We need a new lead toy for the autumn range: a dancing robot that a child drives with an infrared remote. It should look as if it walks, and go forward and back and turn both ways on a hard floor. On the dance key its head, arms and legs should all move to music and lights. Children also like to pose it, so the arms must lift sideways by hand and stay up. Plan on 100,000 a year. We mould, assemble and pack in our own plant. People on the final line have screwdrivers but no soldering irons, so everything there has to plug in. We also want a second light colour later from the same tools.

Its place in the window box is 235 mm high, 170 wide with the arms down and 110 deep, wherever the legs happen to stop. The remote can be up to 110 x 70 mm. Robot and remote together should stay under 600 g with cells. It should travel at 80 mm/s or more and dance at one full swing a second or better. The remote should work from 5 m, whichever way the robot faces. The robot runs at 4.5 V from AA cells and the remote takes AA too (14.5 mm across and 50.5 long at most). The robot needs a real off switch.

Children will be rough with it. They push it along by hand and hold its feet while it runs, and neither may strip the drive. Our safety tests put a 0.34 N·m twist on the head, a leg or an arm, pull any limb or the head with 70 N, and press the crown with 110 N. Nothing may break or come off. Both battery doors must need a tool, and their screws must stay in the doors.

---

**Rolling while it seems to walk**

The first question is whether the legs really walk. Hip to ankle is 52 mm in a robot of this height. A swing of ±10° moves each foot 52 × sin 10° = 9 mm either way, so a true walker gains about 36 mm per full swing. At 70 swings a minute that is 42 mm/s, half of what is asked, and it would still need a way to steer. So the shoes roll, each on its own driven wheel with a small roller under the toe, and the legs only act the walk. Driving one wheel against the other turns the robot.

Each shoe holds a flat-sided brushed motor, 20.4 x 15.4 x 25.1 mm, lying lengthwise in the toe. An 8-tooth pinion drives a 24-tooth crown gear, and two 10:36 spur stages follow: 3 × 3.6 × 3.6 = 38.9:1. The motor gives 0.59 mN·m at 2,900 rpm. At 65% efficiency that is 15 mN·m at the wheel, or 1.2 N at the tread of a 24 mm wheel. The wheel turns at 75 rpm, which is 94 mm/s.

A pushed toy drives this train backwards, and a held wheel stalls it. So the last gear runs loose on the axle, and a spring presses its six 45° dogs into dogs on the wheel. The spring gives 3.3 N at a mean radius of 4.25 mm, or 14 mN·m without friction. Friction on the ramps raises that; I estimate slip at 40 mN·m. This figure hangs on friction and has to be measured early.

**Five joints from one crank**

Head, two arms and two legs must keep time. A gear motor at each joint would mean five motors of about 10 g, five drivers and some way to keep them in step. Driving the feet in turn to swing the legs fails too, because the toy swivels first. I use one 100:1 gear motor in the pelvis and one upright acetal rocker.

The motor turns a crank of 1.91 mm radius, whose pin runs in a fork of the rocker 11 mm away. That swings the rocker ±10° however long the motor runs, so no position sensing is needed to limit the swing. The top of the rocker carries the head. Balls on its lower crossbar, 16 mm out, work 16 mm levers on the hips: ±10°, one leg forward as the other goes back. Balls on the upper bar, 24 mm out, swing the arms about ±15°, each against its leg. The dance needs about 12 mN·m at the crank, and the motor gives 15 at 70 rpm.

The shoes must stay flat while the legs swing. Two links of 2 mm spring wire in each leg, 7.7 mm before and behind the hip-ankle line, make a parallelogram with it. All the play together leaves about 1.5° of free pitch by estimate, so the robot will nod slightly when it stops.

**What a child's hands do to it**

Most shells are ABS with 1.8 mm walls, injection moulded. At this volume that suits almost every piece, and it lets bearings, screw bosses and stops come with the shell. Levers, rocker and hip bearings are acetal, because they slide. Pinion, compound gear, wheel and crank are nylon. Contacts are stamped, links bent and axles cold headed.

I size the hip for 70 N sideways at the ankle. The hip journal sees 70 × 52 = 3,640 N·mm. It is 13 mm across with a bore of about 9.75 at the bearing's face, a section modulus of 147 mm³, so 25 MPa. Even ABS, which yields at about 42, would bear that. The bore has to stay that large because the foot motor's plug passes through it.

The shoulder is tighter. If the arm is twisted with 0.34 N·m while the crank stands near a dead centre, the rocker cannot give way. The keyed end of the journal therefore belongs whole to the front half of the shoulder instead of being split on the seam. At 8 mm I would still estimate 38 MPa there, a thin margin in ABS; at 10 mm it falls with the cube of the diameter, to about 19. A snapped limb would leave a child sharp edges, so both halves of the shoulders are moulded in polycarbonate, which yields near 60 MPa, and so are the inner leg halves, whose hip journals see about 35 with the pull at the sole. It costs more than ABS, its screw holes are 1.95 mm instead of 1.85 because it cracks round tighter ones, and its white has to be matched.

A pull at the hand is worse for the shoulder than the twist: with the arm raised to its stop, 70 N square to it and 45 mm from the pivot makes 3,150 N·mm. Even a solid 8 mm journal has a section modulus of only 50 mm³, so it would see 63 MPa and yield in polycarbonate too. The journal is therefore 10 mm. Its two halves, with their cores, have 95 mm³ between them. At the torso's wall, 9 mm further in, the pull makes about 3,600 N·mm, so they see 38 MPa.

The same pull loads the journal's two bearings, about 5.7 mm apart, with some 630 N at the inner one and 680 at the outer. A single 1.3 mm rib as the inner one would see about 46 MPa and crush, so a taller rib stands against it: together they are 2.1 mm thick and see 30. The torso's wall is the outer bearing and sees about 38, close to the 42 of ABS. With the pull at the end of the hand, 57 mm from the pivot, the moment there is about 4,450 N·mm and the wall sees about 47, which crushes it. It needs a thicker collar round the journal, still to be drawn.

A pull forward or back is worse still. At the end of its swing a hanging arm then takes 70 × 45 = 3,150 N·mm about the shoulder's axis. The journal's lug meets its stop in the torso 8.6 mm out, on 3.3 mm² at most, so the ABS holds about 140 N there, or 1,200 N·mm. The keyed end, with 19 MPa at 340 N·mm, yields at about 1,070. Together they fall short. A leg pulled so at the ankle presses its lever's stop with about 300 N on 3.9 mm², or nearly 80 MPa, which ABS does not bear either. Both need broader stops further from their axes, and the arm's should meet the torso outside its wall, to spare the journal. These have still to be drawn.

A pull on the head is held by a 17 mm collar on the rocker, under two ledges in the back of the torso. A press on the crown runs down the rocker's spine to its foot bearing. The thinnest part of the spine is about 22 mm², so 110 N makes 5 MPa.

For posing, each arm turns on a tongue inside the shoulder. One screw closes the shoulder halves and squeezes a 1.5 mm O-ring to 1.2 mm against the tongue, which brakes it. A web stops the arm at 30°.

**Cells, light and wires**

Three AA cells make 4.5 V. Cells in the feet would sit low, but three do not share evenly between two feet, each shoe would need a door of its own, and the supply would have to cross both swinging hips. The cells stand side by side in the back, 44.4 mm across, inside a torso about 80 wide. The floor of each door's screw well is tapped. The M2 screw is threaded through it and then turns freely on its waist, so it stays in the door; it bites in a brass insert. A slide switch in the plus lead is the off switch.

Eyes, ears, chest and crown are separate polycarbonate lenses, so a new colour means another resin in the same moulds, and other lamps on the boards. The infrared receiver looks up through the crown lens, because the top of the head is visible from every side.

Five wires rise through a channel in the rocker's neck, behind two lips that keep them in. A pair passes each hollow hip and runs down the leg with slack. All of them end in plugs. The remote has two cells side by side, a board and one silicone mat under five keys.

**Putting it together**

Gears, motor and axle are laid in the sole from above, the gear cover shuts their seats, and the shoe goes over them. The links go into the shoe, the leg halves close round them, and the hip bearing and lever follow. Each arm and leg is then a finished unit. The torso front lies on its face and takes lens, main board, dance drive and legs; the rocker is lowered between the hip forks, and each arm is slipped on to its ball. The back is plugged in while it lies alongside, then closed with six screws. The head closes last, round the neck. Motor leads, contacts and speaker are soldered beforehand in sub-assemblies. Six screws open the torso; the arms, then the rocker with the head on it, and then the legs come out to free the main board and the dance drive. The ankle discs are cemented, so a leg is replaced whole.

**Against the brief**

- Box: met. 211 mm high and 153 wide with the arms down. The shoes are 82 long, and 100 overall with the legs stopped at full stride.
- Remote size: met, 96 x 60 mm over the emitter and side discs.
- Mass: estimated at 476 g for the pair. A heavier count of the mouldings gives 531, also under 600. To be weighed.
- Speed: met by calculation with the legs at rest, 94 mm/s. With the legs swinging, the foot that goes forward gains 42 mm/s on the body on average, so a straight walk drops to about 52 at best: missed there. It also needs the wheels driven in time with the legs, and nothing yet senses where the crank stands. To walk at 80, the wheel of that foot must average 80 + 42 = 122 mm/s, so the toy needs faster foot motors and a sensor at the crank, at some cost in current and cell life. Still to be worked out are a motor of this size that averages about 3,780 rpm under load, its stall current, since each bridge on the main board carries only 1 A, and where the sensor sits and how the wheels follow it.
- Turning: to be tested on a hard floor, since the toe rollers must slide sideways.
- Dance: met by calculation, 1.17 swings a second, with all five joints moving. Music and lights are not shown yet: the model has the speaker and the ear lamps, but the voice chip and the lamps for eyes and chest must be laid out on the boards before release.
- Arms that stay up: brake and stop are there; holding and wear to be tested.
- 5 m remote range, from all sides: to be tested.
- 4.5 V, AA cells, off switch, tool-only doors with captive screws: met. Each cell has 14.8 mm across and 54.5 between its contacts, so the largest, 14.5 x 50.5, leaves 4 for the spring.
- Plug-in final line and second colour: met.
- Pushing and held wheels: to be tested, with the slip torque. Held feet also stall the dance motor, which has no slip coupling; its maker must say whether the gearbox bears the 54 mN·m.
- Twist: to be tested, the shoulder first.
- 70 N pull: missed by calculation when an arm or a leg is pulled forward or back, because the stops of their swing are too small, and when an arm is lifted by the end of its hand. In other directions to be tested, the shoulders first. By calculation a pull at the hand that lifts the arm puts 38 MPa on their journals, of about 60, but also 38 on the torso's wall under them, of 42, which is a thin margin; at the end of the hand both see about 47, so the wall misses until it has its collar. The hip journal sees 25 MPa in a sideways pull at the ankle, and about 35 if the pull is at the sole; ankles, head and arms to be tested.
- 110 N on the crown: I estimate that the body stands up to about 150 N before the ankles' free pitch lets it fold. To be tested, together with the cement that holds the crown lens.

Two clearances need watching in the first mouldings. At the hip's stop, 1.5° beyond the dance swing, the skirt clears the heel by about 0.7 mm and a shin screw tube clears the instep by about 0.3.

The model that follows still has the small swing stops, the thin wall round the shoulder journals, the slower foot motors, no crank sensor, and boards without the voice chip and the lamps for eyes and chest. Please hold its release until all five are changed: the limbs must be safe in a child's hands, the walk is still too slow, and the dance needs its music and lights.

design.py (build123d, millimetres) builds the pieces and their assembly, and ends with product, the parts list, where each made piece names the folder of its shop programs. Its other words: bodies: what moves as one, the first standing still; joins: how the copies of a body hold; joints: a tree, each at 0 in the pose drawn; stops: copies that meet at the end of a range; loops: pins that close a linkage; couples: gears, screws, belts and cables; rolls: how it runs on the floor; cables: drawn only; order: each copy with the way it comes from, and how far; show: about six seconds of the product at work; along: threaded on before the wire is fixed; bends: pressed aside as the other moves; yearly: how many are made in a year; spec: the ratings, loads, sizes and flows of such a product; drives: what moves each axis. Part 1 of 4:

FILE: design.py
"""Infrared dancing toy robot and its remote."""

import math
from bisect import bisect
from functools import cache
from itertools import accumulate

from build123d import *


def mirrored(half):
    """A whole outline from its right half, listed from the bottom upward."""
    return [*half, *((-p[0], *p[1:]) for p in reversed(half) if p[0])]


def corners(points):
    return [(x, y, CORNER) for x, y in points]


def centred(rows):
    return [(y, -half, half, depth, n) for y, half, depth, n in rows]


# Half shells are built with the parting plane on XY, Y up and the mould's pull along +Z. Right is +x.
# Rows are (height, half width, depth, fullness) or (height, x0, x1, depth, fullness).
CORNER = True
WALL, RIB = 1.8, 1.3
DRAFT, RIB_DRAFT, PIN_DRAFT, SKIN_DRAFT = 1.0, 0.7, 0.6, 2.0
PLAY = 0.2  # a side, between moulded pieces
SLIP = 0.1  # on the diameter, where a piece is screwed or cemented in its seat
SETTLE = 0.17  # how far a bearing is set off its axis, so that the loaded journal lies on the axis
DIMPLE = 0.5

# Thread-forming screws 2.3 and their bosses
SCREW_D, PILOT_D, CLEAR_D, BOSS_D = 2.3, 1.85, 2.6, 4.4
PC_PILOT_D = 1.95  # polycarbonate cracks round a tighter hole
WELL_D, TUBE_D, WELL_FLOOR, SPIGOT = 4.9, 7.2, 1.4, 1.0
SHORT_PILOT, LONG_PILOT = 5.3, 7.2  # for screws of 6 and 8

# Axes
LEG_X, ANKLE_Z, HIP_Z = 33, 22, 74
SHOULDER_Z, ARM_X, HEAD_Z = 120.5, 46, 170
HIP_SWING, ARM_LIFT = 10, 30

# Linkage
JOURNAL_D, JOURNAL_FLAT, DRIVEN_BORE = 10, 2.5, 2.2  # of the shoulders; the front half carries the torque, and is cored less
LEVER_R, LEVER_THICK, LEVER_HUB_D, SOCKET_DEEP, FORK_HALF, FORK_REACH, BALL_D = 16, 3, 13, 3.5, 4.3, 2.6, 4
HIP_BALL_X, SHOULDER_BALL_X = 16, 24
SHOULDER_SWING = HIP_SWING * SHOULDER_BALL_X / HIP_BALL_X
STOP_SPARE = 1.5  # the crank sets the swing; the stops stand this many degrees beyond it, against rough play
HIP_RIB_X, HIP_RIB_TOP, COLLAR_X, COLLAR_D, COLLAR_LUG = (17.8, 19.8), 86.5, (28.4, 30.1), 14, (10, 3.5)  # the lug's reach and half width
PIVOT_D, PIVOT_Z, SPINE_RIB = 4, 82, (1.2, 4.4)  # the rib's half thickness and half depth above the fork
NECK_D, NECK_SQUARE, NECK_FOOT, NECK_TOP, NECK_FLANGE, NECK_CHANNEL = 13, 9, 123.8, 146.5, 3, 5.4
NECK_COLLAR_D, NECK_COLLAR_Z = 17, (126.3, 127.9)
NECK_LIPS, LIP = [(1, 130.6, 5.6), (-1, 148.6, 4.1)], (1.6, 1.2, 1.2)  # side, height and front face; height, thickness and the gap left for a wire

# Hip, about its axis; lengths run inward from the leg's middle
HIP_D, HIP_END_D, HIP_STEP, HIP_BORE, HIP_HUB_D = 13, 12.2, 9.3, 9.3, 15.2
HIP_PLAY, HIP_SETTLE, HIP_SCREW, HIP_KEY = 0.12, 0.11, 3.3, (2.4, 2.9)  # the screw lies above the axis; the keys' width and height
HIP_HUB_CHAMFER = 1  # where the lever's hub turns past a screw tube of the torso
HIP_RIBS = (2.6, 55, 79.5)  # in the thigh: inner face, foot and top
BLOCK = mirrored(corners([(0, -8.15), (11.3, -8), (11.3, 0), (4, 8.4), (0, 8.45)]))
BLOCK_FLANGE = mirrored(corners([(10.4, -7.9), (10.4, 3), (4.6, 9.8)]))
BLOCK_STEPS, BLOCK_LAND, SLEEVE_D = (6.7, 8.9, 10.2, 15.3), 2.3, 15.4  # face, flange from and to, end of the sleeve
LINK_Y, LINK_DROP, LINK_D, LINK_HOLE, LINK_BEND, LINK_CHAMFER = 7.7, 5, 2, 2.1, 4, 0.2
LINK_TOP, LINK_FOOT, LINK_PAD = (4.5, 11.7), (17.2, 13), 15.2  # each end of the wire, from its bend to its tip; the pad in the shoe

# Dance drive: an N20 gear motor stands before the rocker
DANCE_Y, DANCE_Z, DANCE_BODY, DANCE_GEARS, DANCE_TAG = 11, 83.5, (12, 10, 24), 9, 4
DANCE_SHAFT, DANCE_FLAT, DANCE_SHAFT_LONG = 3, 1, 5
CRANK_D, CRANK_Z, CRANK_PIN_D, CRANK_FORK = 8.4, (0.9, 5.9), 3.5, (6, 4.8, 6.5, 14.6)  # the fork's half width at root and tip, its slot from and to
CRANK_R = DANCE_Y * math.sin(math.radians(HIP_SWING * LEVER_R / HIP_BALL_X))
CLAMP_FOOT, CLAMP_FACE, CLAMP_SCREWS = 68, 15, [(s * 10.2, 72, 14.2) for s in (1, -1)]

# Head, about the middle of the ear axis
HEAD_R, CHEEK, CHIN = 37.3, (35.5, 26.7), -34.4
EAR_CUP = [(36.2, 25.7), (37.2, 26.2), (43.6, 25.3), (45.6, 24.3), (46.7, 22.2), (47.3, 17)]
EAR_GROOVE = [(41.5, 23.9), (41.9, 18), (42.9, 18), (43.2, 22.7), (44.7, 22.1), (45.1, 17)]
BAND_RISE, BAND_SHIFT = 0.9, 1.0
BAND = mirrored([(0, 8), (8, 8.4), (15, 9.9), (20.5, 14.5), (24.5, 22), (26.5, 30), (27, 44, CORNER)])
CROWN = mirrored([(0, -30), (6.5, -28), (10.8, -22), (12.8, -12), (13.6, 0), (12.8, 12), (10.8, 22), (6.5, 28), (0, 30)])
CROWN_LENS = mirrored([(0, -18.5), (4.5, -16.5), (8, -10), (9.6, 0), (8, 10), (4.5, 16.5), (0, 18.5)])
CROWN_LEDGE, FLANGE, RECEIVER_TOP, LED_PITCH = 18, 1.2, 35, 2.54
EYE_X, EYE_Y, EYE_Z, EYE_D, EYE_DOME_R, EYE_DOME_AT, EYE_TURN = 20.3, -6.2, 22.6, 17, 17.4, (-5.6, 18.7), -29
NOSE = corners([(0, -21.6), (3.4, -18.6), (-3.4, -18.6)])
EAR_D, EAR_FOOT = 35.4, EAR_GROOVE[3][0]
EAR_LENS = [(0, 51.2), (3.5, 51.1), (6.4, 50.6), (7.2, 51.6), (9.7, 51.6), (10.2, 50.2), (12.6, 50.1), (13.1, 49.7), (13.6, 50), (16.4, 49.8), (17.4, 48.9)]
HEAD_SCREWS, HEAD_JOINT = [(s * 20.5, t * 21.5) for s in (1, -1) for t in (1, -1)], 11
HEAD_BOARD, HEAD_BOARD_Z, HEAD_BOARD_SCREWS = (-30, 30, -15, 11), 21.2, [(0, 7.5), (0, -11.3)]
EAR_LAMP_X, EAR_LAMP_BEND = 27, 3  # where the leads stand in the board, and from their bend to the lamp
SPEAKER_D, SPEAKER_Z, SOUND_HOLES = 27, 31.3, [(4.2, 6), (8.4, 12)]  # rings of holes: radius and count

# Torso, about the floor under its middle
CHEST = centred([(93, 32.5, 25.5, 3), (97, 36.9, 28.6, 2.9), (101, 37.7, 28.8, 2.8), (105, 39.3, 28.8, 2.6), (115, 39.4, 27.6, 2.6), (124, 37, 24.3, 2.7), (130, 34, 21, 2.9), (133.3, 31.3, 18, 3), (135, 27, 14, 3)])
BACK = [(y, x0, x1, depth - 4 + max(y - 110, 0) / 6, 3.2) for y, x0, x1, depth, n in CHEST]
WAIST = centred([(84.2, 33.3, 25.5, 3.2), (86, 36.4, 28, 3.2), (88.5, 37.1, 28.7, 3.2), (92, 37.1, 28.5, 3.2), (94, 36.3, 27.6, 3.2), (97.5, 32, 24, 3.2)])
LOIN = [(y, x0, x1, depth - 4, 3.4) for y, x0, x1, depth, n in WAIST]
BREASTPLATE = centred([(82, 37.5, 29.6, 3.1), (87, 38.5, 30.4, 3.1), (97, 39.3, 30.3, 2.9), (105, 40.4, 30, 2.65), (115, 40.5, 28.8, 2.6), (124, 38.2, 25.6, 2.7), (130, 35.3, 22.4, 2.9), (134, 31.8, 18.9, 3)])
BREASTPLATE_EDGE = mirrored([(0, 83), (9.5, 84), (19, 88.3), (26, 94.3), (33.3, 97.5, CORNER), (35, 102, CORNER), (32.3, 105.5, CORNER), (32, 114), (29, 122), (23, 126.5, CORNER), (26, 133.5, CORNER), (21, 133.5, CORNER), (16, 132.4), (12.6, 130), (14.2, 125.3, CORNER), (8.5, 122), (0, 121.1)])
SMILE = mirrored([(0, 87.8), (6, 88.2), (12.3, 90.3), (17.6, 94.5), (21.7, 99.3), (26.6, 103.4), (29.2, 108), (28.6, 114), (26, 119.3), (21.3, 121.6), (16.8, 120), (13.2, 115.5), (10, 109.8), (5.2, 107.3), (0, 107)])
LENS_SEAT = mirrored([(0, 85.2), (9, 86), (18, 90), (25, 96), (29.6, 101.5), (31, 108), (30.3, 114.5), (27.4, 120.4), (21.3, 123.4), (12, 121), (0, 118.5)])
SMILE_RISE, LENS_BEADS, LENS_BEAD_D, LENS_BEAD_INSET = 1.5, 44, 1.6, 3.7
FLANK_BAND, FLANK_RISE = (97.8, 102.6), 0.7
WAIST_STEP, WAIST_RISE = [(14, 85.2, CORNER), (21, 86.3), (28, 89.4), (34, 91), (42, 91.5, CORNER), (42, 96.5, CORNER), (24, 96.5, CORNER)], 0.5
COLLAR_DOTS, COLLAR_DOT_D = [(16.2, 129.3), (17.9, 125.3)], 2.8
PELVIS_X, PELVIS_FRONT, PELVIS_BACK, BELLY_R = 26.2, 27.8, 23.5, 130
PELVIS = mirrored([(0, 54.6), (10, 55.7), (19.3, 59.7), (PELVIS_X, 65, CORNER), (PELVIS_X, 90, CORNER)])
BELLY = mirrored([(0, 59), (9, 60), (17.5, 63.5), (23.6, 68, CORNER), (23.6, 89.5, CORNER)])
BELLY_PLATE = mirrored(corners([(9, 69), (13.4, 73.6), (13.4, 87.5)]))
BELLY_DOT, BELLY_DOT_D = (19.1, 72.6), 4
TORSO_SCREWS = [(s * x, y, joint) for x, y, joint in ((10.8, 63, 13), (30, 100, 8), (13, 124.5, 10)) for s in (1, -1)]
MAIN_BOARD = mirrored(corners([(15, 84.5), (15, 87.1), (21.6, 87.1), (21.6, 118.5)]))
MAIN_BOARD_Z, MAIN_BOARD_SCREWS = 18, [(18.7, 90), (-18.7, 90), (0, 114.8)]
SWITCH_Z, SWITCH_BODY, SWITCH_THROW = 63.3, (11.6, 5.4, 5.2), 3

# Cell bays for IEC R6 (AA) cells, about the middle of the floor
CELL_D, CELL_LONG, CELL_PITCH = 14.3, 50.3, 14.8
CONTACT_THICK, CONTACT_WIDE, CONTACT_HIGH, TANG_WIDE, TANG_LONG = 0.5, 10, 11.3, 3, 4
TANG_EAR, CONTACT_CORNER, EYE_OF_TANG = 0.45, 1.5, (1.1, 1.3 - TANG_LONG)  # the solder eye's diameter and place
CELL_SPRING = {"wire": 0.5, "outer": 5.4, "active_coils": 4, "free_length": 9, "fitted_length": 4.2}
BAY_HALF = (CELL_LONG + CELL_SPRING["fitted_length"]) / 2 + CONTACT_THICK
BAY_FLOOR, BAY_DEEP, DOOR_THICK, DOOR_SCREW_Y, DOOR_SINK, DOOR_TAB, DOOR_SLIDE = 1.5, 15.1, WALL, -31.4, 1.6, 4.4, 1.6
# Each door keeps its screw: the M2 thread is run through the door's tapped floor, and the waist then turns freely in it
CAPTIVE_D, CAPTIVE_PITCH, CAPTIVE_WAIST, CAPTIVE_LONG, CAPTIVE_THREAD = 2, 0.4, 1.5, 8, 3.2
DOOR_FOOT, DOOR_FOOT_D = DOOR_SINK + CAPTIVE_THREAD + 0.1, 4.3  # the thread draws back into the foot
INSERT_D, INSERT_LONG, INSERT_HOLE, INSERT_DEEP = 3, 4, 2.7, 5.2
TORSO_BAY, REMOTE_BAY = Location((0, 102.75, 12.3)), Location((0, 38.75, 3.3), (0, 0, 180))

# Shoulder and arm, about the arm's pivot; the cap's rows run outward
HOOD = [(-13.5, -13.2, 15, 11.6, 2.3), (-6, -15.6, 16, 13, 2.3), (0, -16.9, 17, 13.9, 2.3), (6, -17.5, 17.5, 14.3, 2.3), (14.5, -17, 17, 14, 2.3)]
HOOD_FLANK = [(-13, 22, CORNER), (-12.5, 13.3), (-8.3, 4), (-6.4, -4.6, CORNER)]
HOOD_EDGE = [*HOOD_FLANK, (4.5, -7.4, CORNER), (8.8, -4.6), (11, 0.5), (11.3, 10), (10, 22, CORNER)]
HOOD_MOUTH = [*HOOD_FLANK, (4.5, -7.4, CORNER), (8.4, -4.6, CORNER), (10.4, 0, CORNER), (18, 0, CORNER), (18, 22, CORNER)]
HOOD_FIELD, HOOD_BEAD = [(-16, 23, CORNER), (-16, -0.7, CORNER), (4.3, -5.9, CORNER), (7.6, -3.7), (9.4, 0.8), (9.7, 10), (8.4, 23, CORNER)], 0.4  # a bead runs round the field
HOOD_DOTS, HOOD_DOT_D = [(-3.7, 0.3), (0.4, -1), (4.5, -2.6)], 2.4
BARREL_R, BARREL_HALF, BARREL_FLAT, NOTCH_R = 12.8, 11, -6.3, 13.3
TONGUE_R, TONGUE_HALF, TONGUE_ANGLES = 4.3, 2.2, (-65, -15)
LIFT_STOP_R, LIFT_STOP_THICK, LIFT_STOP_ARC = 10.6, 1.6, 65
RING_BORE, RING_CORD, RING_SQUEEZED = 4, 1.5, 1.2  # O-ring that brakes the tongue
FOREARM = [(-29, 4.4, 29.2, 11.6, 2.5), (-27, 3.3, 29.9, 12.4, 2.5), (-19.5, 1.5, 30.4, 13, 2.5), (-9.7, 0.3, 27.7, 12.3, 2.4), (-1, 0.5, 21.5, 10, 2.3), (4.2, 2, 14.6, 6.8, 2.2)]
WRIST = [(-32.7, 6.6, 27.3, 9.5, 2.5), (-31.3, 5.3, 28.3, 10.6, 2.5), (-24, 4.8, 28.5, 11, 2.5)]
HAND = [(-57, 14.5, 20.5, 7.4, 3), (-55, 12.3, 22.6, 8.9, 3), (-51.5, 10.3, 25, 9.8, 3), (-48.5, 6.3, 26.2, 10.2, 3), (-44.5, 3.6, 27, 10.3, 3), (-40.5, 3.6, 27, 10.1, 2.8), (-37, 5.8, 26.5, 9.5, 2.6), (-33.5, 8.6, 25.5, 8.3, 2.5), (-28, 9.5, 25, 7.8, 2.5)]
STRIPE = [(10.3, -23.2, CORNER), (19, -23.6), (26.8, -22.3, CORNER), (26.3, -16.8, CORNER), (18, -19.6), (10.3, -21.3, CORNER)]
HAND_PAD = [(19.8, -51.5, CORNER), (22.8, -53.3, CORNER), (31, -52, CORNER), (31, -36.8, CORNER), (21.8, -37, CORNER), (20.2, -44)]
FINGER_ANGLE, FINGER_PITCH, FINGER_D = 210, 5.6, (4.4, 3.6)
FINGER, THUMB = ((17, -53.1), 9.7), ((8.6, -45.2), 6)  # root and length
ARM_SCREWS, ARM_JOINT = [(17.5, -17), (16, -42)], 0.5

# Leg, about the floor under its middle
THIGH = centred([(57, 12.3, 12.3, 2.4), (63, 12.6, 12.9, 2.4), (71, 12.3, 13.6, 2.4), (77, 10.6, 12.2, 2.4), (81.3, 7.5, 9, 2.4), (83.4, 3.4, 4.5, 2.4)])
THIGH_FLAT = 6.5
THIGH_INSIDE = [(y, x0, x1, min(depth, THIGH_FLAT), 4.4) for y, x0, x1, depth, n in THIGH]
KNEE = centred([(46, 13.8, 14, 2.3), (50, 14.5, 15, 2.3), (56.5, 14.7, 15.3, 2.3), (60, 14, 14.4, 2.3), (63.5, 11.2, 11.4, 2.3)])
KNEE_INSIDE = [(*row[:3], depth, 3) for row, depth in zip(KNEE, (14, 14.4, 13.4, 10.8, 6.3))]
SHIN = centred([(7, 24, 24, 3.4), (16, 24.8, 25, 3.3), (25.5, 24.6, 24.6, 2.9), (33.8, 22.8, 23, 2.5), (43, 19, 19.4, 2.3), (50, 14.8, 15.3, 2.3), (53.5, 11.8, 11.4, 2.3)])
SKIRT = mirrored([(10.3, 9, CORNER), (13, 16.8), (17.5, 25.4), (27, 37.7, CORNER), (27, 95, CORNER)])
CUFF, CUFF_RISE = [(8.4, 5, CORNER), (30, 5, CORNER), (30, 50, CORNER), (20, 42), (14, 32), (10.3, 20)], 0.7
HEM_REBATE, REBATE_DEEP = corners([(21, 26), (26, 32.8), (19.5, 31.5), (17.3, 28.4)]), 1.3  # behind the cuff, so that the hem clears the heel up to the hip's stop
SHIN_DASHES = [corners([(x, y + 1.5), (x + 3.4, y), (x + 3.9, y + 1), (x + 0.5, y + 2.5)]) for x, y in ((10.2, 37.4), (9.2, 33.8))]
KNEE_PAD, KNEE_RISE = (56, 8.5, 4.8), 0.6  # height, half length and half height
SHIN_PANEL, PANEL_RISE = mirrored(corners([(7.8, 24), (6.5, 52)])), 0.35
LUG_X, LUG_D, LUG_SEAT = 11, 8, 2.6
SHIN_SCREW, SHIN_JOINT = (13.9, 38), 4
DISC_D, DISC_SEAT, DISC_THICK, DISC_PIN_D, ANKLE_D, ANKLE_BOSS, ANKLE_TIP = 18, 25.2, 1.5, 6, 5, 19.7, 14

# Shoe, about the floor under the ankle; rows are (height, y front, y back, half width, fullness in front, behind)
SHOE = [(0.5, -41.8, 39.3, 20.6, 2.7, 3.3), (8, -41.5, 39, 20.3, 2.7, 3.3), (14, -40.6, 38.3, 19.5, 2.8, 3.3), (19, -38.4, 36.6, 18, 2.9, 3.4), (23, -33.6, 33.6, 15.6, 2.8, 3.6), (26.3, -23.5, 28, 11.3, 2.6, 4)]
INSTEP = [(11, -18, 18, 16.5, 2.3, 2.3), (17, -22, 22, 19.3, 2.3, 2.3), (22, -22.5, 22.5, 18.8, 2.3, 2.3), (26, -22, 22, 17, 2.3, 2.3), (29.3, -20.5, 20.5, 13.3, 2.3, 2.3), (31, -16, 16, 8.5, 2.3, 2.3)]
WIRE_WAY = (-4.5, 4.5, -10, -3)  # in the instep, wide enough for the motor's plug
WELT = (0.5, 4.2)  # how far it stands out, and its height
SOLE_Z, SHOE_HEM, SOLE_JOINT, SOLE_SCREWS = (1, 2.2), 1.5, 6.5, [(14, -14), (-14, -14), (0, 33.4)]

# Drive of the right foot, x outward
MODULE, SHIFT, BACKLASH, PRESSURE_ANGLE = 0.5, 0.3, 0.04, 20
PINION_TEETH, CROWN_TEETH, SMALL_TEETH, BIG_TEETH = 8, 24, 10, 36
SPUR_CENTRES = MODULE * (SMALL_TEETH + BIG_TEETH) / 2  # the play of pins and bores gives the clearance
SHAFT_D, SHAFT_PLAY, GEAR_PLAY, PIN_PLAY = 2, 0.1, 0.08, 0.02  # on the diameter; with all of it taken up the contact ratio is still 1.1
WHEEL_D, RIM_D, WHEEL_X, TYRE_X, BEAD = 24, 19, (4.9, 10.2), (5.5, 9.7), 0.5
MOTOR_D, MOTOR_FLATS, MOTOR_LONG, MOTOR_Y, MOTOR_Z, MOTOR_SHAFT, PINION_Y = 20.4, 15.4, 25.1, -9.5, 10, 6.5, (-7.5, -3)  # the pinion is pressed on flush with the shaft's end
CROWN_AT, AXLE_AT = (1.5, MOTOR_Z), (21.5, WHEEL_D / 2)
COMPOUND_AT = tuple(Vector(CROWN_AT) + (Vector(AXLE_AT) - Vector(CROWN_AT)).normalized().rotate(Axis.Z, math.degrees(math.acos(math.dist(CROWN_AT, AXLE_AT) / 2 / SPUR_CENTRES))) * SPUR_CENTRES)[:2]
INNER_WALL, MIDDLE_WALL, AXLE_WALLS, WALL_END, AXLE_WALL_Y = (-9.9, -8.6), (3.3, 4.6), [(-11.8, -10.5), (10.5, 11.8)], 15, (17.5, 25)
GEAR_PIN, PIN_START, PIN_PADS = 14, -10.5, [(-11.7, INNER_WALL[1]), (2.2, MIDDLE_WALL[1])]
HUB_ENDS, GEAR_END, HUB_D = (INNER_WALL[1] + 0.3, MIDDLE_WALL[0] - 0.3), PIN_PADS[1][0] - 0.3, 3.8
CROWN_X, CROWN_RING, COMPOUND_X, OUTPUT_X = (-4, -2.7, -1.7), (5.7, 6.9), (-7.6, -5.6, -0.2), (-3.4, -1.4)
# Slip coupling: the spring gives 3.3 N, and 4.3 N on the dogs' crests, so that it ratchets at 0.04 N m; the motor would stall at 0.077
DOGS, DOG_RING, DOG_HIGH, DOG_FLANK = 6, (3.2, 5.3), 0.8, 45
DOG_FACE, CUP_R = OUTPUT_X[1] + DOG_HIGH + 0.02, DOG_RING[1] + 0.4
CLUTCH_SPRING = {"wire": 0.4, "outer": 3.6, "active_coils": 5, "free_length": 8.4, "fitted_length": 6}
PINION_TIGHT, KNURL_TIGHT, TYRE_STRETCH = 0.05, 0.03, 0.6
AXLE_D, AXLE_COLLAR, AXLE_END, KNURL_X = 2.6, (3.8, 0.8), 12.2, (0.4, 5.4)
COVER_Z, COVER_SCREWS, BOSS_WEB = (19, 19 + WELL_FLOOR), [(8.3, -3), (-6.9, -5)], (10.5, 12)
ROLLER_D, ROLLER_X, ROLLER_Y = 8, (11.8, 14.2), -22.8

# Remote, about the middle of its foot
REMOTE_AT = (-112.7, 6)
GRIP = centred([(0, 11.5, 5.5, 3), (2.2, 14.8, 7.4, 3), (8.5, 19.2, 9, 3), (17, 21.1, 9.5, 3), (25.5, 21.7, 9.5, 3), (38, 20.2, 9.5, 3), (51, 18.2, 9.4, 3), (60, 18, 9, 3)])
KEYPAD = centred([(48.5, 9, 5, 2.6), (52, 17.3, 8.6, 2.8), (56.5, 22.3, 10.3, 3.2), (62.5, 26.3, 10.9, 3.6), (70, 27.6, 11.1, 3.7), (76.5, 26.5, 10.9, 3.6), (82.5, 23.6, 10.4, 3.3), (88.5, 17, 8.4, 2.8), (91.5, 10, 5.5, 2.6), (92.7, 4.8, 4.2, 2.4)])
GRIP_BACK, KEYPAD_BACK = ([(y, x0, x1, depth * deeper, 3.4) for y, x0, x1, depth, n in rows] for rows, deeper in ((GRIP, 1.85), (KEYPAD, 1.72)))
GRIP_PANEL, GRIP_RISE = [(26, 7, CORNER), (26, 49, CORNER), (17, 48.6, CORNER), (11.5, 43), (8.3, 33), (8.6, 22), (12.5, 13.5), (18.5, 8.5, CORNER)], 0.8
GRIP_GROOVES, GROOVE_WIDE = [(16.8, 13), (24.8, 11), (32.6, 11), (40.7, 13.3)], 3  # height and inner end
REMOTE_CAP, CAP_RISE = mirrored([(0, 87.6), (9, 88), (17, 89.6, CORNER), (17, 92.1, CORNER)]), 0.4
BEZEL, BEZEL_WIDE, BEZEL_RISE = (68.8, 22.6, 13.6), 1.6, 0.45  # round the keys: height, half width and half height
FOOT_FACET = (5.3, 30)  # its depth at the foot, and its slope
SIDE_DISC = [(8.6, 25.6), (7.6, 28), (4.4, 28.5), (4, 29.5), (2.2, 29.8), (0, 29.8)]
KEYS_Y, ROUND_KEY_Y, ROUND_KEY_D, LAMP_Y, EMITTER_Y = 69.5, 41.5, 8.4, 84.5, 87.6
KEY_DECK, DECK_Z, KEY_RISE, KEY_RIM, KEY_TRAVEL, KEY_PRELOAD = (20.6, 13), 10.7, 1.3, 0.8, 0.8, 0.25
SIDE_KEY = [(9.2, -8.9, CORNER), (14, -7.6), (17.4, -4.3), (18.7, 0), (17.4, 4.3), (14, 7.6), (9.2, 8.9, CORNER)]
TOP_KEY = [(6.6, 2.4, CORNER), (4, 10.3, CORNER), (-4, 10.3, CORNER), (-6.6, 2.4, CORNER), (-3.4, 2.4, CORNER), (0, 4.1), (3.4, 2.4, CORNER)]
ARROW = mirrored(corners([(0.8, -2), (0.8, 0), (2, 0), (0, 2.2)]))[:-1] + corners([(-0.8, -2)])
KEY_SPOTS = [(13.3, KEYS_Y), (-13.3, KEYS_Y), (0, KEYS_Y + 7.2), (0, KEYS_Y - 7.2), (0, ROUND_KEY_Y)]
REMOTE_BOARD = mirrored(corners([(8, 35), (8, 56), (19, 60), (19, 77), (9, 81), (9, 86.8)]))
REMOTE_BOARD_Z, REMOTE_BOARD_SCREWS = 3.7, [(0, KEYS_Y), (0, 55.5)]
BOARD_POSTS = [(14, 65.5), (-14, 65.5)]  # these back the board under the side keys
PILL_D, PILL_THICK = 2.5, 0.5
REMOTE_SCREWS = [(s * x, y, joint) for x, y, joint in ((7.4, 19, 1.9), (13.5, 83.2, 0.5)) for s in (1, -1)]

# Boards and JST PH connectors
BOARD_THICK, BOARD_HOLE, PIN_PITCH, PIN_HOLE, SOCKET_HIGH, PLUG_HIGH, WIRE_D = 1.2, 2.6, 2, 0.8, 6, 8, 0.9
MAIN_SOCKETS = {"cells": (8.5, 97, 2), "right motor": (16.5, 97, 2), "left motor": (-16.5, 97, 2), "dance motor": (-8, 112, 2), "neck": (11, 112, 5)}
HEAD_SOCKETS = {"neck": (0, -4.8, 5), "speaker": (-12, 7.5, 2), "receiver": (12, 7.5, 3)}
REMOTE_SOCKET = (-10.5, 76.3, 2)


# ---------------------------------------------------------------- shaping aids
def tan(angle):
    return math.tan(math.radians(angle))


def polar(radius, angle):
    return radius * math.cos(math.radians(angle)), radius * math.sin(math.radians(angle))


def rectangle(x0, x1, y0, y1):
    return [(x0, y0, CORNER), (x1, y0, CORNER), (x1, y1, CORNER), (x0, y1, CORNER)]


def contour(points, inset=0.0, z=0.0, radius=0.0):
    """A closed anticlockwise curve through points, moved inward by inset; it is smooth except at each CORNER."""
    flat, spots = [Vector(*p[:2]) for p in points], []
    for a, b, c in zip([flat[-1], *flat], flat, [*flat[1:], flat[0]]):
        u, v = (b - a).normalized(), (c - b).normalized()
        reach = 1 + u.dot(v) if points[len(spots)][2:] else (u + v).length
        spots.append(b + Vector(-u.Y - v.Y, u.X + v.X) * (inset / reach) + Vector(0, 0, z))
    steps = [(b - a).length for a, b in zip(flat, [*flat[1:], flat[0]])]
    breaks = [k for k, p in enumerate(points) if p[2:]]
    if not breaks:
        return Wire([Edge.make_spline(spots, periodic=True, parameters=[0, *accumulate(steps)])])
    edges = []
    for a, b in zip(breaks, [*breaks[1:], breaks[0] + len(points)]):
        run = (spots * 2)[a:b + 1]
        edges.append(Edge.make_line(*run) if len(run) == 2 else Edge.make_spline(run, parameters=[0, *accumulate((steps * 2)[a:b])]))
    if radius:
        face = Face(Wire(edges))
        return face.fillet_2d(radius - inset, face.vertices()).outer_wire()
    return Wire(edges)


def prism(points, z0, z1, draft=DRAFT, inset=0.0, radius=0.0):
    """An outline drawn at z0 and extruded to z1; it narrows on the way by draft, or widens if that is negative."""
    return Solid.make_loft([contour(points, inset, z0, radius), contour(points, inset + abs(z1 - z0) * tan(draft), z1, radius)], ruled=True)


def rib(x0, x1, y0, y1, tip, root):
    """A rib, lug or pocket with these sizes at its tip, drafted toward its root."""
    return prism(rectangle(x0, x1, y0, y1), tip, root, -RIB_DRAFT)


def post(x, y, d, tip, root, draft=RIB_DRAFT):
    """A round boss or cored hole of diameter d at its tip, drafted toward its root."""
    length, place = abs(root - tip), Plane((x, y, tip), x_dir=(0.8, 0.6, 0), z_dir=(0, 0, root - tip))
    return Solid.make_cone(d / 2, d / 2 + length * tan(draft), length, place) if draft else Solid.make_cylinder(d / 2, length, place)


def rod(d, start, end):
    way = Vector(end) - Vector(start)
    return Solid.make_cylinder(d / 2, way.length, Plane(start, z_dir=way))


def box(x0, x1, y0, y1, z0, z1):
    return Solid.make_box(x1 - x0, y1 - y0, z1 - z0, Plane((x0, y0, z0)))


def turned(profile, axis=Axis.Z):
    """A solid of revolution from (radius, height) corners."""
    face = Face(Wire.make_polygon([(r, 0, h) for r, h in profile]))
    return Plane(axis.position, z_dir=axis.direction) * Solid.revolve(face, 360, Axis.Z)


def between(rows, at):
    """The row at any station, on curves that pass through the given rows and never overshoot them."""
    at = min(max(at, rows[0][0]), rows[-1][0])
    k = min(bisect([r[0] for r in rows], at), len(rows) - 1) - 1
    h, out = rows[k + 1][0] - rows[k][0], [at]
    t = (at - rows[k][0]) / h
    for i in range(1, len(rows[0])):
        rates = [(b[i] - a[i]) / (b[0] - a[0]) for a, b in zip(rows, rows[1:])]
        slopes = [rates[0], *(2 * p * q / (p + q) if p * q > 0 else 0 for p, q in zip(rates, rates[1:])), rates[-1]]
        out.append((1 + 2 * t) * (1 - t) ** 2 * rows[k][i] + t * (1 - t) ** 2 * h * slopes[k] + t * t * (3 - 2 * t) * rows[k + 1][i] + t * t * (t - 1) * h * slopes[k + 1])
    return out


def stations(rows, grow, shut):
    """Rows at even steps along the skin, which is moved out by grow. Below 0 that gives the room inside: it stops a wall short of the shut ends."""
    first, last = rows[0][0] - min(grow, 0) * shut[0], rows[-1][0] + min(grow, 0) * shut[1]
    fine = []
    for k in range(121):
        at = first + (last - first) * k / 120
        near = [(between(rows, at + grow * math.sin(a / 4)), grow * math.cos(a / 4)) for a in (range(-6, 7) if grow else [0])]
        low, high = (min, max) if grow > 0 else (max, min)
        fine.append((at, low(r[1] - g for r, g in near), high(r[2] + g for r, g in near), high(r[3] + g for r, g in near), *between(rows, at)[4:]))
    run = [0, *accumulate(math.hypot(b[0] - a[0], max(abs(b[i] - a[i]) for i in (1, 2, 3))) for a, b in zip(fine, fine[1:]))]
    count = min(max(round(run[-1] / 3.5), 7), 16)
    return [between([(s, *r) for s, r in zip(run, fine)], run[-1] * k / count)[1:] for k in range(count + 1)]


def squircle(angle, n):
    """A point of the unit outline whose fullness is n: 2 is a circle, 4 nearly a square."""
    c, s = math.cos(angle), math.sin(angle)
    r = (abs(c) ** n + abs(s) ** n) ** (-1 / n)
    return r * c, r * s


def bulge(rows, grow=0.0, shut=(True, True)):
    """Half of a limb along Y, rising from the parting plane toward +Z, through rows (y, x0, x1, depth, n). Flanks and ends lean in, for draft."""
    laid, base, wires = stations(rows, grow, shut), -0.5 - abs(grow) / 3, []
    for y, x0, x1, depth, n in laid:
        tilt = tan(SKIN_DRAFT) * (1 - 2 * (y - laid[0][0]) / (laid[-1][0] - laid[0][0]))
        half, high = (x1 - x0) / 2, depth - base
        lean = min(tan(SKIN_DRAFT) * high, half / 3)
        arch = [squircle(math.pi * k / 14, n) for k in range(15)]
        points = [Vector(x0 + half + u * (half - lean * v), y + tilt * (base + v * high), base + v * high) for u, v in arch]
        ways = [Vector(-lean, way * tilt * high, way * high) * (math.pi / 14) for way in (1, -1)]
        wires.append(Wire([Edge.make_spline(points, ways, parameters=list(range(15)), scale=False), Edge.make_line(points[-1], points[0])]))
    return Solid.make_loft(wires)


def mound(rows, grow=0.0, shut=(False, True)):
    """A body that rises along Z through plan outlines (z, y front, y back, half width, n front, n back)."""
    wires = []
    for z, y0, y1, half, n0, n1 in stations(rows, grow, shut):
        turns = [math.pi * (k / 12 + 0.5) for k in range(24)]
        ring = [squircle(a, n1 if math.sin(a) > 0 else n0) for a in turns]
        wires.append(Wire([Edge.make_spline([(u * half, (y0 + y1) / 2 + v * (y1 - y0) / 2, z) for u, v in ring], periodic=True, parameters=list(range(25)))]))
    return Solid.make_loft(wires)


def height(rows, x, y):
    """How far the skin of bulge(rows) stands above the parting plane at x, y."""
    _, x0, x1, depth, n = between(rows, y)
    return depth * (1 - abs((2 * x - x0 - x1) / (x1 - x0)) ** n) ** (1 / n)


def dimple(rows, x, y, d, grow=0.0):
    """A ball that sinks a shallow dot of diameter d into the skin."""
    rise = lambda dx, dy: height(rows, x + dx, y + dy) - height(rows, x - dx, y - dy)
    normal = Vector(-rise(0.5, 0), -rise(0, 0.5), 1).normalized()
    radius = d * d / 8 / DIMPLE + DIMPLE / 2
    return Solid.make_sphere(radius, Plane(Vector(x, y, height(rows, x, y)) + normal * (grow + radius - DIMPLE), x_dir=-normal))


ON_FLOOR = (Align.CENTER, Align.CENTER, Align.MIN)
UNDER = box(-200, 200, -200, 200, -50, 0)  # all that lies beyond the parting plane
STOCK = box(-100, 100, -100, 150, -20, -0.2)  # what bosses that reach across the parting are cut from


def boss(x, y, joint):
    return post(x, y, BOSS_D, joint, 45)


def pilot(x, y, joint, end, d=PILOT_D):
    return post(x, y, d, joint - math.copysign(0.3, end - joint), end, -PIN_DRAFT)


def tube(x, y, joint, root=45):
    """The column round a screw's well. It meets its boss at -joint, and takes the boss's tip as a spigot."""
    return post(x, y, TUBE_D, -joint - SPIGOT, root)


def well(x, y, joint):
    bore = post(x, y, WELL_D, WELL_FLOOR - joint, 50).fuse(post(x, y, CLEAR_D, -joint - 0.5, 2 - joint, 0))
    return bore.fuse(post(x, y, BOSS_D + 0.2, -joint, -joint - 2, 4))


def both(solid):
    return [solid, solid.mirror(Plane.YZ)]


def sector(radius, first, last):
    return [(0, 0, CORNER), (*polar(radius, first), CORNER), polar(radius, (first + last) / 2), (*polar(radius, last), CORNER)]


def oval(x, y, a, b):
    return [(x + polar(a, 30 * k)[0], y + polar(b, 30 * k)[1]) for k in range(12)]


def handed(part, flip):
    """The piece, or its mirror image."""
    with BuildPart() as piece:
        add(part.mirror(Plane.YZ) if flip else part)
    return piece.part


# ---------------------------------------------------------------- head
def barrel(grow=0.0, ends=(), lift=(0, 0, 0)):
    """The head's barrel about X, moved out by grow, with this profile beyond the cheeks."""
    side = [(CHEEK[0], CHEEK[1] + grow), *ends]
    with BuildPart() as body:
        with BuildSketch(Plane(lift, x_dir=(1, 0, 0), z_dir=(0, 1, 0))):
            with BuildLine():
                ThreePointArc((-side[0][0], side[0][1]), (0, HEAD_R + grow), side[0])
                Polyline(*side, (side[-1][0], 0), (-side[-1][0], 0), *[(-x, r) for x, r in reversed(side)])
            make_face()
        revolve(axis=Axis(lift, (1, 0, 0)))
    return body.part


def under_chin(wall):
    return prism(rectangle(-40, 40, -50, CHIN + wall), 0, 40, -SKIN_DRAFT)


def neck_notch(grow=0.0):
    half = NECK_SQUARE / 2 + 0.1 + grow
    return rib(-half, half, CHIN - 3, NECK_TOP - HEAD_Z + 1, half, -3)


def head_half(inside):
    """What the front and the rear have in common, with these bosses and ribs inside."""
    with BuildPart() as hollow:
        add(barrel(-WALL, EAR_GROOVE) - under_chin(WALL))
        add(barrel(BAND_RISE - WALL, lift=(0, BAND_SHIFT, 0)) & prism(BAND, -1, 45, RIB_DRAFT, WALL))
        add(UNDER)
        add(inside, mode=Mode.SUBTRACT)
        # neck saddle, tied to the chin by two cheeks, and the ledge under the crown panel
        saddle = NECK_TOP - HEAD_Z - PLAY
        add([rib(-8, 8, saddle - 1.6, saddle, 0, 40), *both(rib(7.8 - RIB, 7.8, CHIN, saddle - 0.5, 0, 40))], mode=Mode.SUBTRACT)
        add(rib(-8, 8, CROWN_LEDGE - WALL - 0.1, CROWN_LEDGE - 0.1, 27, 40), mode=Mode.SUBTRACT)
    with BuildPart() as half:
        add(barrel(0, EAR_CUP) - under_chin(0))
        add(barrel(BAND_RISE, lift=(0, BAND_SHIFT, 0)) & prism(BAND, -1, 45, RIB_DRAFT))
        add(STOCK)
        add(hollow.part, mode=Mode.SUBTRACT)
        add([rod(EAR_D + 2 * PLAY, (s * 44, 0, 0), (s * 50, 0, 0)) for s in (1, -1)], mode=Mode.SUBTRACT)
        add(Rot(-90, 0, 0) * prism(CROWN, CROWN_LEDGE + 0.5, 45), mode=Mode.SUBTRACT)
        add(neck_notch(), mode=Mode.SUBTRACT)
    return half.part


EYE_PLACES = [Location((EYE_X, EYE_Y, EYE_Z), (0, 0, EYE_TURN)), Location((-EYE_X, EYE_Y, EYE_Z), (0, 0, 180 - EYE_TURN))]


def eye_seat(grow=0.0):
    """The sleeve's bore has the eye's own taper; the eye is cemented in it, and stands clear of the board."""
    return post(0, 0, EYE_D + SLIP + 2 * grow, 15, 0)


def make_head_front():
    seat = FLANGE + 0.05
    inside = [boss(x, y, HEAD_JOINT) for x, y in HEAD_SCREWS] + [boss(x, y, HEAD_BOARD_Z) for x, y in HEAD_BOARD_SCREWS]
    with BuildPart() as front:
        add(head_half(inside + [at * post(0, 0, EYE_D + 2.8, seat, 20) for at in EYE_PLACES]))
        add([at * eye_seat() for at in EYE_PLACES], mode=Mode.SUBTRACT)
        add([at * rib(-11, -8, -0.9, 0.9, 3.2, 0) for at in EYE_PLACES], mode=Mode.SUBTRACT)  # keyways
        add([pilot(x, y, HEAD_JOINT, 22.5) for x, y in HEAD_SCREWS] + [pilot(x, y, HEAD_BOARD_Z, 33.5) for x, y in HEAD_BOARD_SCREWS], mode=Mode.SUBTRACT)
        add(prism(NOSE, 28, 36, -DRAFT) - barrel(-DIMPLE - 0.1), mode=Mode.SUBTRACT)
    return front.part


def sound_holes():
    return [(0, 0), *(polar(r, 360 * k / count) for r, count in SOUND_HOLES for k in range(count))]


def make_head_rear():
    with BuildPart() as cradle:
        add(post(0, 0, SPEAKER_D + 3, SPEAKER_Z - 2.2, 40))
        add([post(0, 0, SPEAKER_D + 0.3, SPEAKER_Z, 25), post(0, 0, SPEAKER_D - 2, 41, SPEAKER_Z - 1)], mode=Mode.SUBTRACT)
    with BuildPart() as rear:
        add(head_half([cradle.part, *(tube(x, y, HEAD_JOINT) for x, y in HEAD_SCREWS)]))
        add([well(x, y, HEAD_JOINT) for x, y in HEAD_SCREWS], mode=Mode.SUBTRACT)
        add([post(x, y, 1.8, 33, 40) for x, y in sound_holes()], mode=Mode.SUBTRACT)
    return rear.part


def crown_skin(grow):
    return barrel(BAND_RISE + grow, lift=(0, 0, BAND_SHIFT))


CROWN_UNDERSIDE = -WALL - 0.15 - 1.8


def make_crown_panel():
    with BuildPart() as panel:
        add(crown_skin(0) & prism(CROWN, CROWN_LEDGE + 0.5, 45, DRAFT, 0.15))
        add(crown_skin(-WALL - 0.15) & prism(CROWN, CROWN_LEDGE, 45, DRAFT, -1.7))
        add(crown_skin(CROWN_UNDERSIDE), mode=Mode.SUBTRACT)
        add(prism(CROWN_LENS, 45, 25, -DRAFT, 0.05), mode=Mode.SUBTRACT)
    return panel.part


def make_crown_lens():
    with BuildPart() as lens:
        add(crown_skin(1.6) & prism(CROWN_LENS, 45, 25, -DRAFT, 0.2))
        chamfer(lens.faces().sort_by(Axis.Z)[-1].outer_wire().edges(), 0.9)
        add(crown_skin(CROWN_UNDERSIDE - 0.05) & prism(CROWN_LENS, 45, 25, -DRAFT, -1))
        add(crown_skin(CROWN_UNDERSIDE - 0.05 - FLANGE), mode=Mode.SUBTRACT)
        with BuildPart(mode=Mode.PRIVATE) as hollow:
            add(crown_skin(0.1) & prism(CROWN_LENS, 45, 25, -DRAFT, 1.6))
            add([rib(-10, 10, s * 4.3 - RIB / 2, s * 4.3 + RIB / 2, RECEIVER_TOP - 2, 45) for s in (1, -1)], mode=Mode.SUBTRACT)
        add(hollow.part, mode=Mode.SUBTRACT)
    return lens.part


def eye_dome(wall):
    return Solid.make_sphere(EYE_DOME_R - wall, Plane((EYE_DOME_AT[0], 0, EYE_DOME_AT[1] - EYE_Z), x_dir=(0, 0, -1), z_dir=(0, 1, 0)))


def make_eye():
    with BuildPart() as eye:
        add(post(0, 0, EYE_D, 14, 0.5) & eye_dome(0))
        Cylinder(EYE_D / 2 + 1.3, FLANGE, align=ON_FLOOR)
        add(rib(-9.6, -8, -0.7, 0.7, 2.9, 0.5))  # key
        add(post(0, 0, EYE_D - 2.6, 14, -1) & eye_dome(1.4), mode=Mode.SUBTRACT)
    return eye.part


def make_ear_lens():
    foot, rim = EAR_FOOT, EAR_GROOVE[4][0] - 0.05
    under = [(EAR_D / 2 - 1.3, foot), (EAR_D / 2 - 1.5, 48.3), (9.4, 48.7), (8.6, 49.6), (6, 49.3), (0, 49.7)]
    with BuildPart() as ear:
        with BuildSketch(Plane.XZ):
            Polygon(*[(r, x - foot) for r, x in reversed([*EAR_LENS, (EAR_D / 2, rim), (EAR_D / 2 + 2.05, rim), (EAR_D / 2 + 2.1, foot), *under])], align=None)
        revolve(axis=Axis.Z)
    return ear.part


# ---------------------------------------------------------------- cell bays
def cell_xs(cells):
    return [(k - (cells - 1) / 2) * CELL_PITCH for k in range(cells)]


def tab_xs(cells):
    return [x + CELL_PITCH / 2 for x in cell_xs(cells)[:-1]]


def door_outline(cells, reach=0.0):
    half, end = cells * CELL_PITCH / 2 + 1, -BAY_HALF - 1 - reach
    return mirrored(corners([(4.2, DOOR_SCREW_Y - 3.8 - reach), (6.5, end), (half, end), (half, BAY_HALF - PLAY)]))


def bay_hump(cells, low):
    """The raised back that takes the door."""
    half = cells * CELL_PITCH / 2 + 2.4
    return prism(rectangle(-half, half, DOOR_SCREW_Y - 4, BAY_HALF + 3), BAY_DEEP + DOOR_THICK, low, -RIB_DRAFT, radius=2)


def hump_room(cells, grow=0.0):
    """Cores out the end of the hump, beside the door's screw."""
    half = cells * CELL_PITCH / 2 + grow
    return rib(-half, half, DOOR_SCREW_Y - 4 + WALL - grow, -BAY_HALF, BAY_DEEP - BAY_FLOOR + grow, 0)


def bay_walls(cells):
    half = cells * CELL_PITCH / 2 + 1.3
    tip = BAY_DEEP - DOOR_FOOT - INSERT_DEEP - 1.2
    return [rib(-half, half, -BAY_HALF - 1.4, BAY_HALF + 1.7, -BAY_FLOOR, 20), *screw_notch(1.2), post(0, DOOR_SCREW_Y, 2 * INSERT_D, tip, 20), rib(-1.4, 1.4, DOOR_SCREW_Y, -BAY_HALF, tip, 20)]


def screw_notch(grow=0.0):
    """Room for the door's screw well and its foot, and for their slide."""
    wide, narrow = TUBE_D / 2 + 0.1 + grow, DOOR_FOOT_D / 2 + 0.1 + grow
    start, foot = DOOR_SCREW_Y - DOOR_SLIDE, DOOR_FOOT_D / 2 + 0.6 + grow / 2
    return [rib(-wide, wide, start - wide, 0.5 - BAY_HALF, BAY_DEEP - DOOR_SINK - PLAY - grow, 20), rib(-narrow, narrow, start - foot, DOOR_SCREW_Y + narrow, BAY_DEEP - DOOR_FOOT - grow, 20)]


def insert_hole(grow=0.0):
    seat = BAY_DEEP - DOOR_FOOT
    return post(0, DOOR_SCREW_Y, INSERT_HOLE + 2 * grow, seat - INSERT_DEEP - grow, seat + 0.5, PIN_DRAFT)


def bay_pocket(cells, grow=0.0):
    half = cells * CELL_PITCH / 2 + grow
    return rib(-half, half, -BAY_HALF - grow, BAY_HALF + grow, -grow, 20)


def tab_channels(cells, grow=0.0):
    """The core reaches up through these to form the lips over the door's tabs."""
    return [rib(x - DOOR_TAB / 2 - PLAY - grow, x + DOOR_TAB / 2 + PLAY + grow, BAY_HALF - 0.3 - grow, BAY_HALF + 1.85 + grow, BAY_DEEP - 0.8 + grow, -3) for x in tab_xs(cells)]


def bay_cuts(cells):
    with BuildPart() as pocket:
        add(bay_pocket(cells))
        add([rib(x - 0.6, x + 0.6, -17, 17, 3.6, -1) for x in tab_xs(cells)], mode=Mode.SUBTRACT)
        add(prism(door_outline(cells, DOOR_SLIDE), BAY_DEEP, 22, -DRAFT, -PLAY - 0.02))
        add([*screw_notch(), insert_hole()])
        add(tab_channels(cells))
        # slots that the contacts' tangs are pushed through
        with Locations(*[(x, s * (BAY_HALF - (CONTACT_THICK + SLIP) / 2 - 0.01), -1) for x in cell_xs(cells) for s in (1, -1)]):
            Box(TANG_WIDE + SLIP, CONTACT_THICK + SLIP, 2.4)
    return pocket.part

def door(cells, hole=CAPTIVE_D):
    with BuildPart() as lid:
        add(prism(door_outline(cells), 0, DOOR_THICK, 2, radius=0.8))
        for x in tab_xs(cells):
            with BuildSketch(Plane.YZ.offset(x)):
                Polygon((BAY_HALF - 2.4, 0.5), (BAY_HALF - 2.2, -2.2), (BAY_HALF + 1.2, -2.2), (BAY_HALF + 1.4, -1), (BAY_HALF - PLAY, -1), (BAY_HALF - PLAY, 0), (BAY_HALF - 1, 0.5), align=None)
            extrude(amount=DOOR_TAB / 2, both=True)
        add([post(0, DOOR_SCREW_Y, TUBE_D - PLAY, -DOOR_SINK, 0.5), post(0, DOOR_SCREW_Y, DOOR_FOOT_D, -DOOR_FOOT, 0)])
        add([post(0, DOOR_SCREW_Y, WELL_D, WELL_FLOOR - DOOR_SINK, 3), post(0, DOOR_SCREW_Y, CAPTIVE_D + 0.25, -DOOR_SINK, -DOOR_FOOT - 1)], mode=Mode.SUBTRACT)
        with Locations((0, DOOR_SCREW_Y)):  # tapped M2
            Hole(hole / 2)
        with Locations((0, -20, DOOR_THICK)), GridLocations(1, 2.4, 1, 4):  # thumb grip
            Box(12, 1.2, 0.6, mode=Mode.SUBTRACT)
    return lid.part


def make_cell_door():
    return door(3)


def make_remote_door():
    return door(2)


def contact_outline(cells, staked=True):
    """A contact plate for one cell, or a bridge across two, with a tang under each, whose edges are staked out under the floor."""
    half = (CONTACT_WIDE + (cells - 1) * CELL_PITCH) / 2
    neck, catch = TANG_WIDE / 2, -BAY_FLOOR - 0.1
    ear = [(neck - PLAY, catch - 1), (neck + TANG_EAR, catch - 0.6), (neck + TANG_EAR, catch), (neck, catch)] if staked else []
    edge = [(neck - 0.4, -TANG_LONG), (neck, 0.6 - TANG_LONG), *ear, (neck, 0)]
    tangs = [(x + s * u, y) for x in cell_xs(cells) for s in (-1, 1) for u, y in edge[::s]]
    return [(-half, 0), *tangs, (half, 0), (half, CONTACT_HIGH), (-half, CONTACT_HIGH)]


def contact(cells, staked=True):
    with BuildPart() as plate:
        with BuildSketch() as blank:
            Polygon(*contact_outline(cells, staked), align=None)
            fillet(blank.vertices().group_by(Axis.Y)[-1], CONTACT_CORNER)
            with Locations(*[(x, EYE_OF_TANG[1]) for x in cell_xs(cells)]):
                Circle(EYE_OF_TANG[0] / 2, mode=Mode.SUBTRACT)
        extrude(amount=CONTACT_THICK)
    return plate.part


def make_end_contact():
    return contact(1)


def make_bridge_contact():
    return contact(2)


def coil(sizes):
    with BuildPart() as spring:
        with BuildSketch():
            Circle(sizes["outer"] / 2)
            Circle(sizes["outer"] / 2 - sizes["wire"], mode=Mode.SUBTRACT)
        extrude(amount=sizes["fitted_length"])
    return spring.part


def make_cell_spring():
    return coil(CELL_SPRING)


# ---------------------------------------------------------------- torso
def pelvis(depth, wall=0.0):
    """The shield between the legs, with a bevel round its face."""
    return Solid.make_loft([contour(PELVIS, wall, -0.7 - wall), contour(PELVIS, wall + 0.35, depth - 7 - wall / 3), contour(BELLY, wall * 0.7, depth - wall)], ruled=True)


def belly(grow=0.0):
    return rod(2 * (BELLY_R + grow), (0, 50, PELVIS_FRONT - BELLY_R), (0, 95, PELVIS_FRONT - BELLY_R)).rotate(Axis((0, 0, PELVIS_FRONT - BELLY_R), (0, 1, 0)), 180)


def torso_room(front, wall=WALL):
    chest, waist = (CHEST, WAIST) if front else (BACK, LOIN)
    with BuildPart() as room:
        add(bulge(chest, -wall, (False, True)))
        add(bulge(waist, -wall, (True, False)))
        add(pelvis(PELVIS_FRONT + 0.3, wall) & belly(-wall) if front else pelvis(PELVIS_BACK, wall))
        if front:  # seat of the chest lens
            add(bulge(BREASTPLATE, -wall, (False, False)) & prism(LENS_SEAT, 32, 12, -RIB_DRAFT, wall - WALL))
        else:
            add(TORSO_BAY * hump_room(3, (WALL - wall) / 2))
        add(UNDER)
    return room.part


def saddle_ribs():
    """The inner bearings of hips and shoulders with their gussets, and the shoulders' stops."""
    x, top = COLLAR_X[1] + 0.3, SHOULDER_Z + 7.5
    hip = [rib(*HIP_RIB_X, PELVIS[0][1], HIP_RIB_TOP, 0, 35), rib(HIP_RIB_X[0] + 0.5, PELVIS_X, HIP_RIB_TOP - 1.9, HIP_RIB_TOP - 0.3, 0, 35)]
    # the taller rib backs the bearing against a pull at the hand, and passes beside the chest lens
    shoulder = [rib(x, x + RIB, SHOULDER_Z - 6.4, top + 0.2, 0, 35), rib(x + 0.8, x + 0.8 + RIB, SHOULDER_Z - 14, SHOULDER_Z + 13, 0, 35), *(rib(x + 0.5, 45, y - RIB, y, 0, 35) for y in (SHOULDER_Z - 5.9, top))]
    corner = Vector(*COLLAR_LUG).rotate(Axis.Z, SHOULDER_SWING + STOP_SPARE)
    stop = rib(COLLAR_X[0] - PLAY, 45, top - 0.1, SHOULDER_Z + corner.X + 1, corner.Y, 35)
    return [side for one in (*hip, *shoulder, stop) for side in both(one)]


def pivot_rib(root):
    """Half of the rocker's foot bearing, on two cheeks."""
    return [rib(-5, 5, PIVOT_Z - 0.1 - RIB, PIVOT_Z - 0.1, 0, root), *both(rib(4.8 - RIB, 4.8, PIVOT_Z - 8, PIVOT_Z - 0.6, 0, root))]


def pivot_bore(grow=0.0):
    return rod(PIVOT_D + 0.3 + 2 * grow, (0, PIVOT_Z - 3, 0), (0, PIVOT_Z + 1, 0))


def saddles(grow=0.0):
    """The halves close on the hip blocks without play. An arm's weight pulls it down, so the two saddles of its journal are set off opposite ways."""
    window = Plane((LEG_X - BLOCK_STEPS[1] - 0.1, HIP_Z, 0), x_dir=(0, 0, -1), z_dir=(1, 0, 0)) * prism(BLOCK, 0, 3, 0, -grow)
    hip = [window, rod(SLEEVE_D + 0.05 + 2 * grow, (HIP_RIB_X[0] - 1, HIP_Z, 0), (HIP_RIB_X[1] + 1, HIP_Z, 0))]
    shoulder = [rod(JOURNAL_D + 2 * (PLAY + grow), (x0, SHOULDER_Z + up * SETTLE, 0), (x1, SHOULDER_Z + up * SETTLE, 0)) for x0, x1, up in ((COLLAR_X[0], 32.8, -1), (33, 42, 1))]
    return [*(side for one in hip + shoulder for side in both(one)), rod(NECK_D + 2 * (PLAY + grow), (0, 132, 0), (0, 138, 0)), pivot_bore(grow)]


def smile(grow=0.0):
    """The chest lens's rim, which is cemented all round in an opening of the same taper."""
    return prism(SMILE, 16, 35, RIB_DRAFT, -0.02 - grow)


def flank_reliefs(chest, waist, start):
    """The band under each arm and the step in the waist, which run on across the seam."""
    band = bulge(chest, FLANK_RISE) & prism(rectangle(start, 45, *FLANK_BAND), 32, -1, -RIB_DRAFT)
    return [*both(band), *both(bulge(waist, WAIST_RISE) & prism(WAIST_STEP, 32, -1, -RIB_DRAFT))]


def make_torso_front():
    screws = [*TORSO_SCREWS, *CLAMP_SCREWS, *((x, y, MAIN_BOARD_Z) for x, y in MAIN_BOARD_SCREWS)]
    (low_x, low_y, _), (clamp_x, clamp_y, _) = TORSO_SCREWS[0], CLAMP_SCREWS[0]
    with BuildPart() as hollow:
        add(torso_room(True))
        add([*saddle_ribs(), *(boss(*screw) for screw in screws)], mode=Mode.SUBTRACT)
        # the dance motor lies on two ribs, with its wires between them; two more tie its bosses
        add(both(rib(2, 2 + RIB, DANCE_Z - DANCE_BODY[2] + 3, DANCE_Z - 5, DANCE_Y + DANCE_BODY[1] / 2, 35)), mode=Mode.SUBTRACT)
        add(both(rib(low_x - 1, clamp_x + 1, low_y + 1, clamp_y - 1, CLAMP_FACE + 0.3, 35)), mode=Mode.SUBTRACT)
    with BuildPart() as front:
        add(bulge(CHEST))
        add(bulge(WAIST))
        add(pelvis(PELVIS_FRONT + 0.3) & belly())
        add(prism(BELLY_PLATE, PELVIS_FRONT - 1.2, PELVIS_FRONT + 2, 25) & belly(1.2))
        add(bulge(BREASTPLATE) & prism(BREASTPLATE_EDGE, 28, 8, -DRAFT).fuse(prism(BREASTPLATE_EDGE, 28, 34, DRAFT)))
        add(flank_reliefs(CHEST, WAIST, 31))
        add(hollow.part, mode=Mode.SUBTRACT)
        add(smile(SLIP / 2), mode=Mode.SUBTRACT)
        add(saddles(), mode=Mode.SUBTRACT)
        add([pilot(x, y, joint, max(joint + LONG_PILOT, (height(CHEST, x, y) if y > 93 else PELVIS_FRONT) - 3.5) if joint < MAIN_BOARD_Z else joint + 6.5) for x, y, joint in screws], mode=Mode.SUBTRACT)
        add([dot for x, y in COLLAR_DOTS for dot in both(post(x, y, COLLAR_DOT_D, 15, 30) - bulge(BREASTPLATE, -DIMPLE, (False, False)))], mode=Mode.SUBTRACT)
        add([post(s * BELLY_DOT[0], BELLY_DOT[1], BELLY_DOT_D, 24, 30) - belly(-DIMPLE - 0.1) for s in (1, -1)], mode=Mode.SUBTRACT)
    return front.part
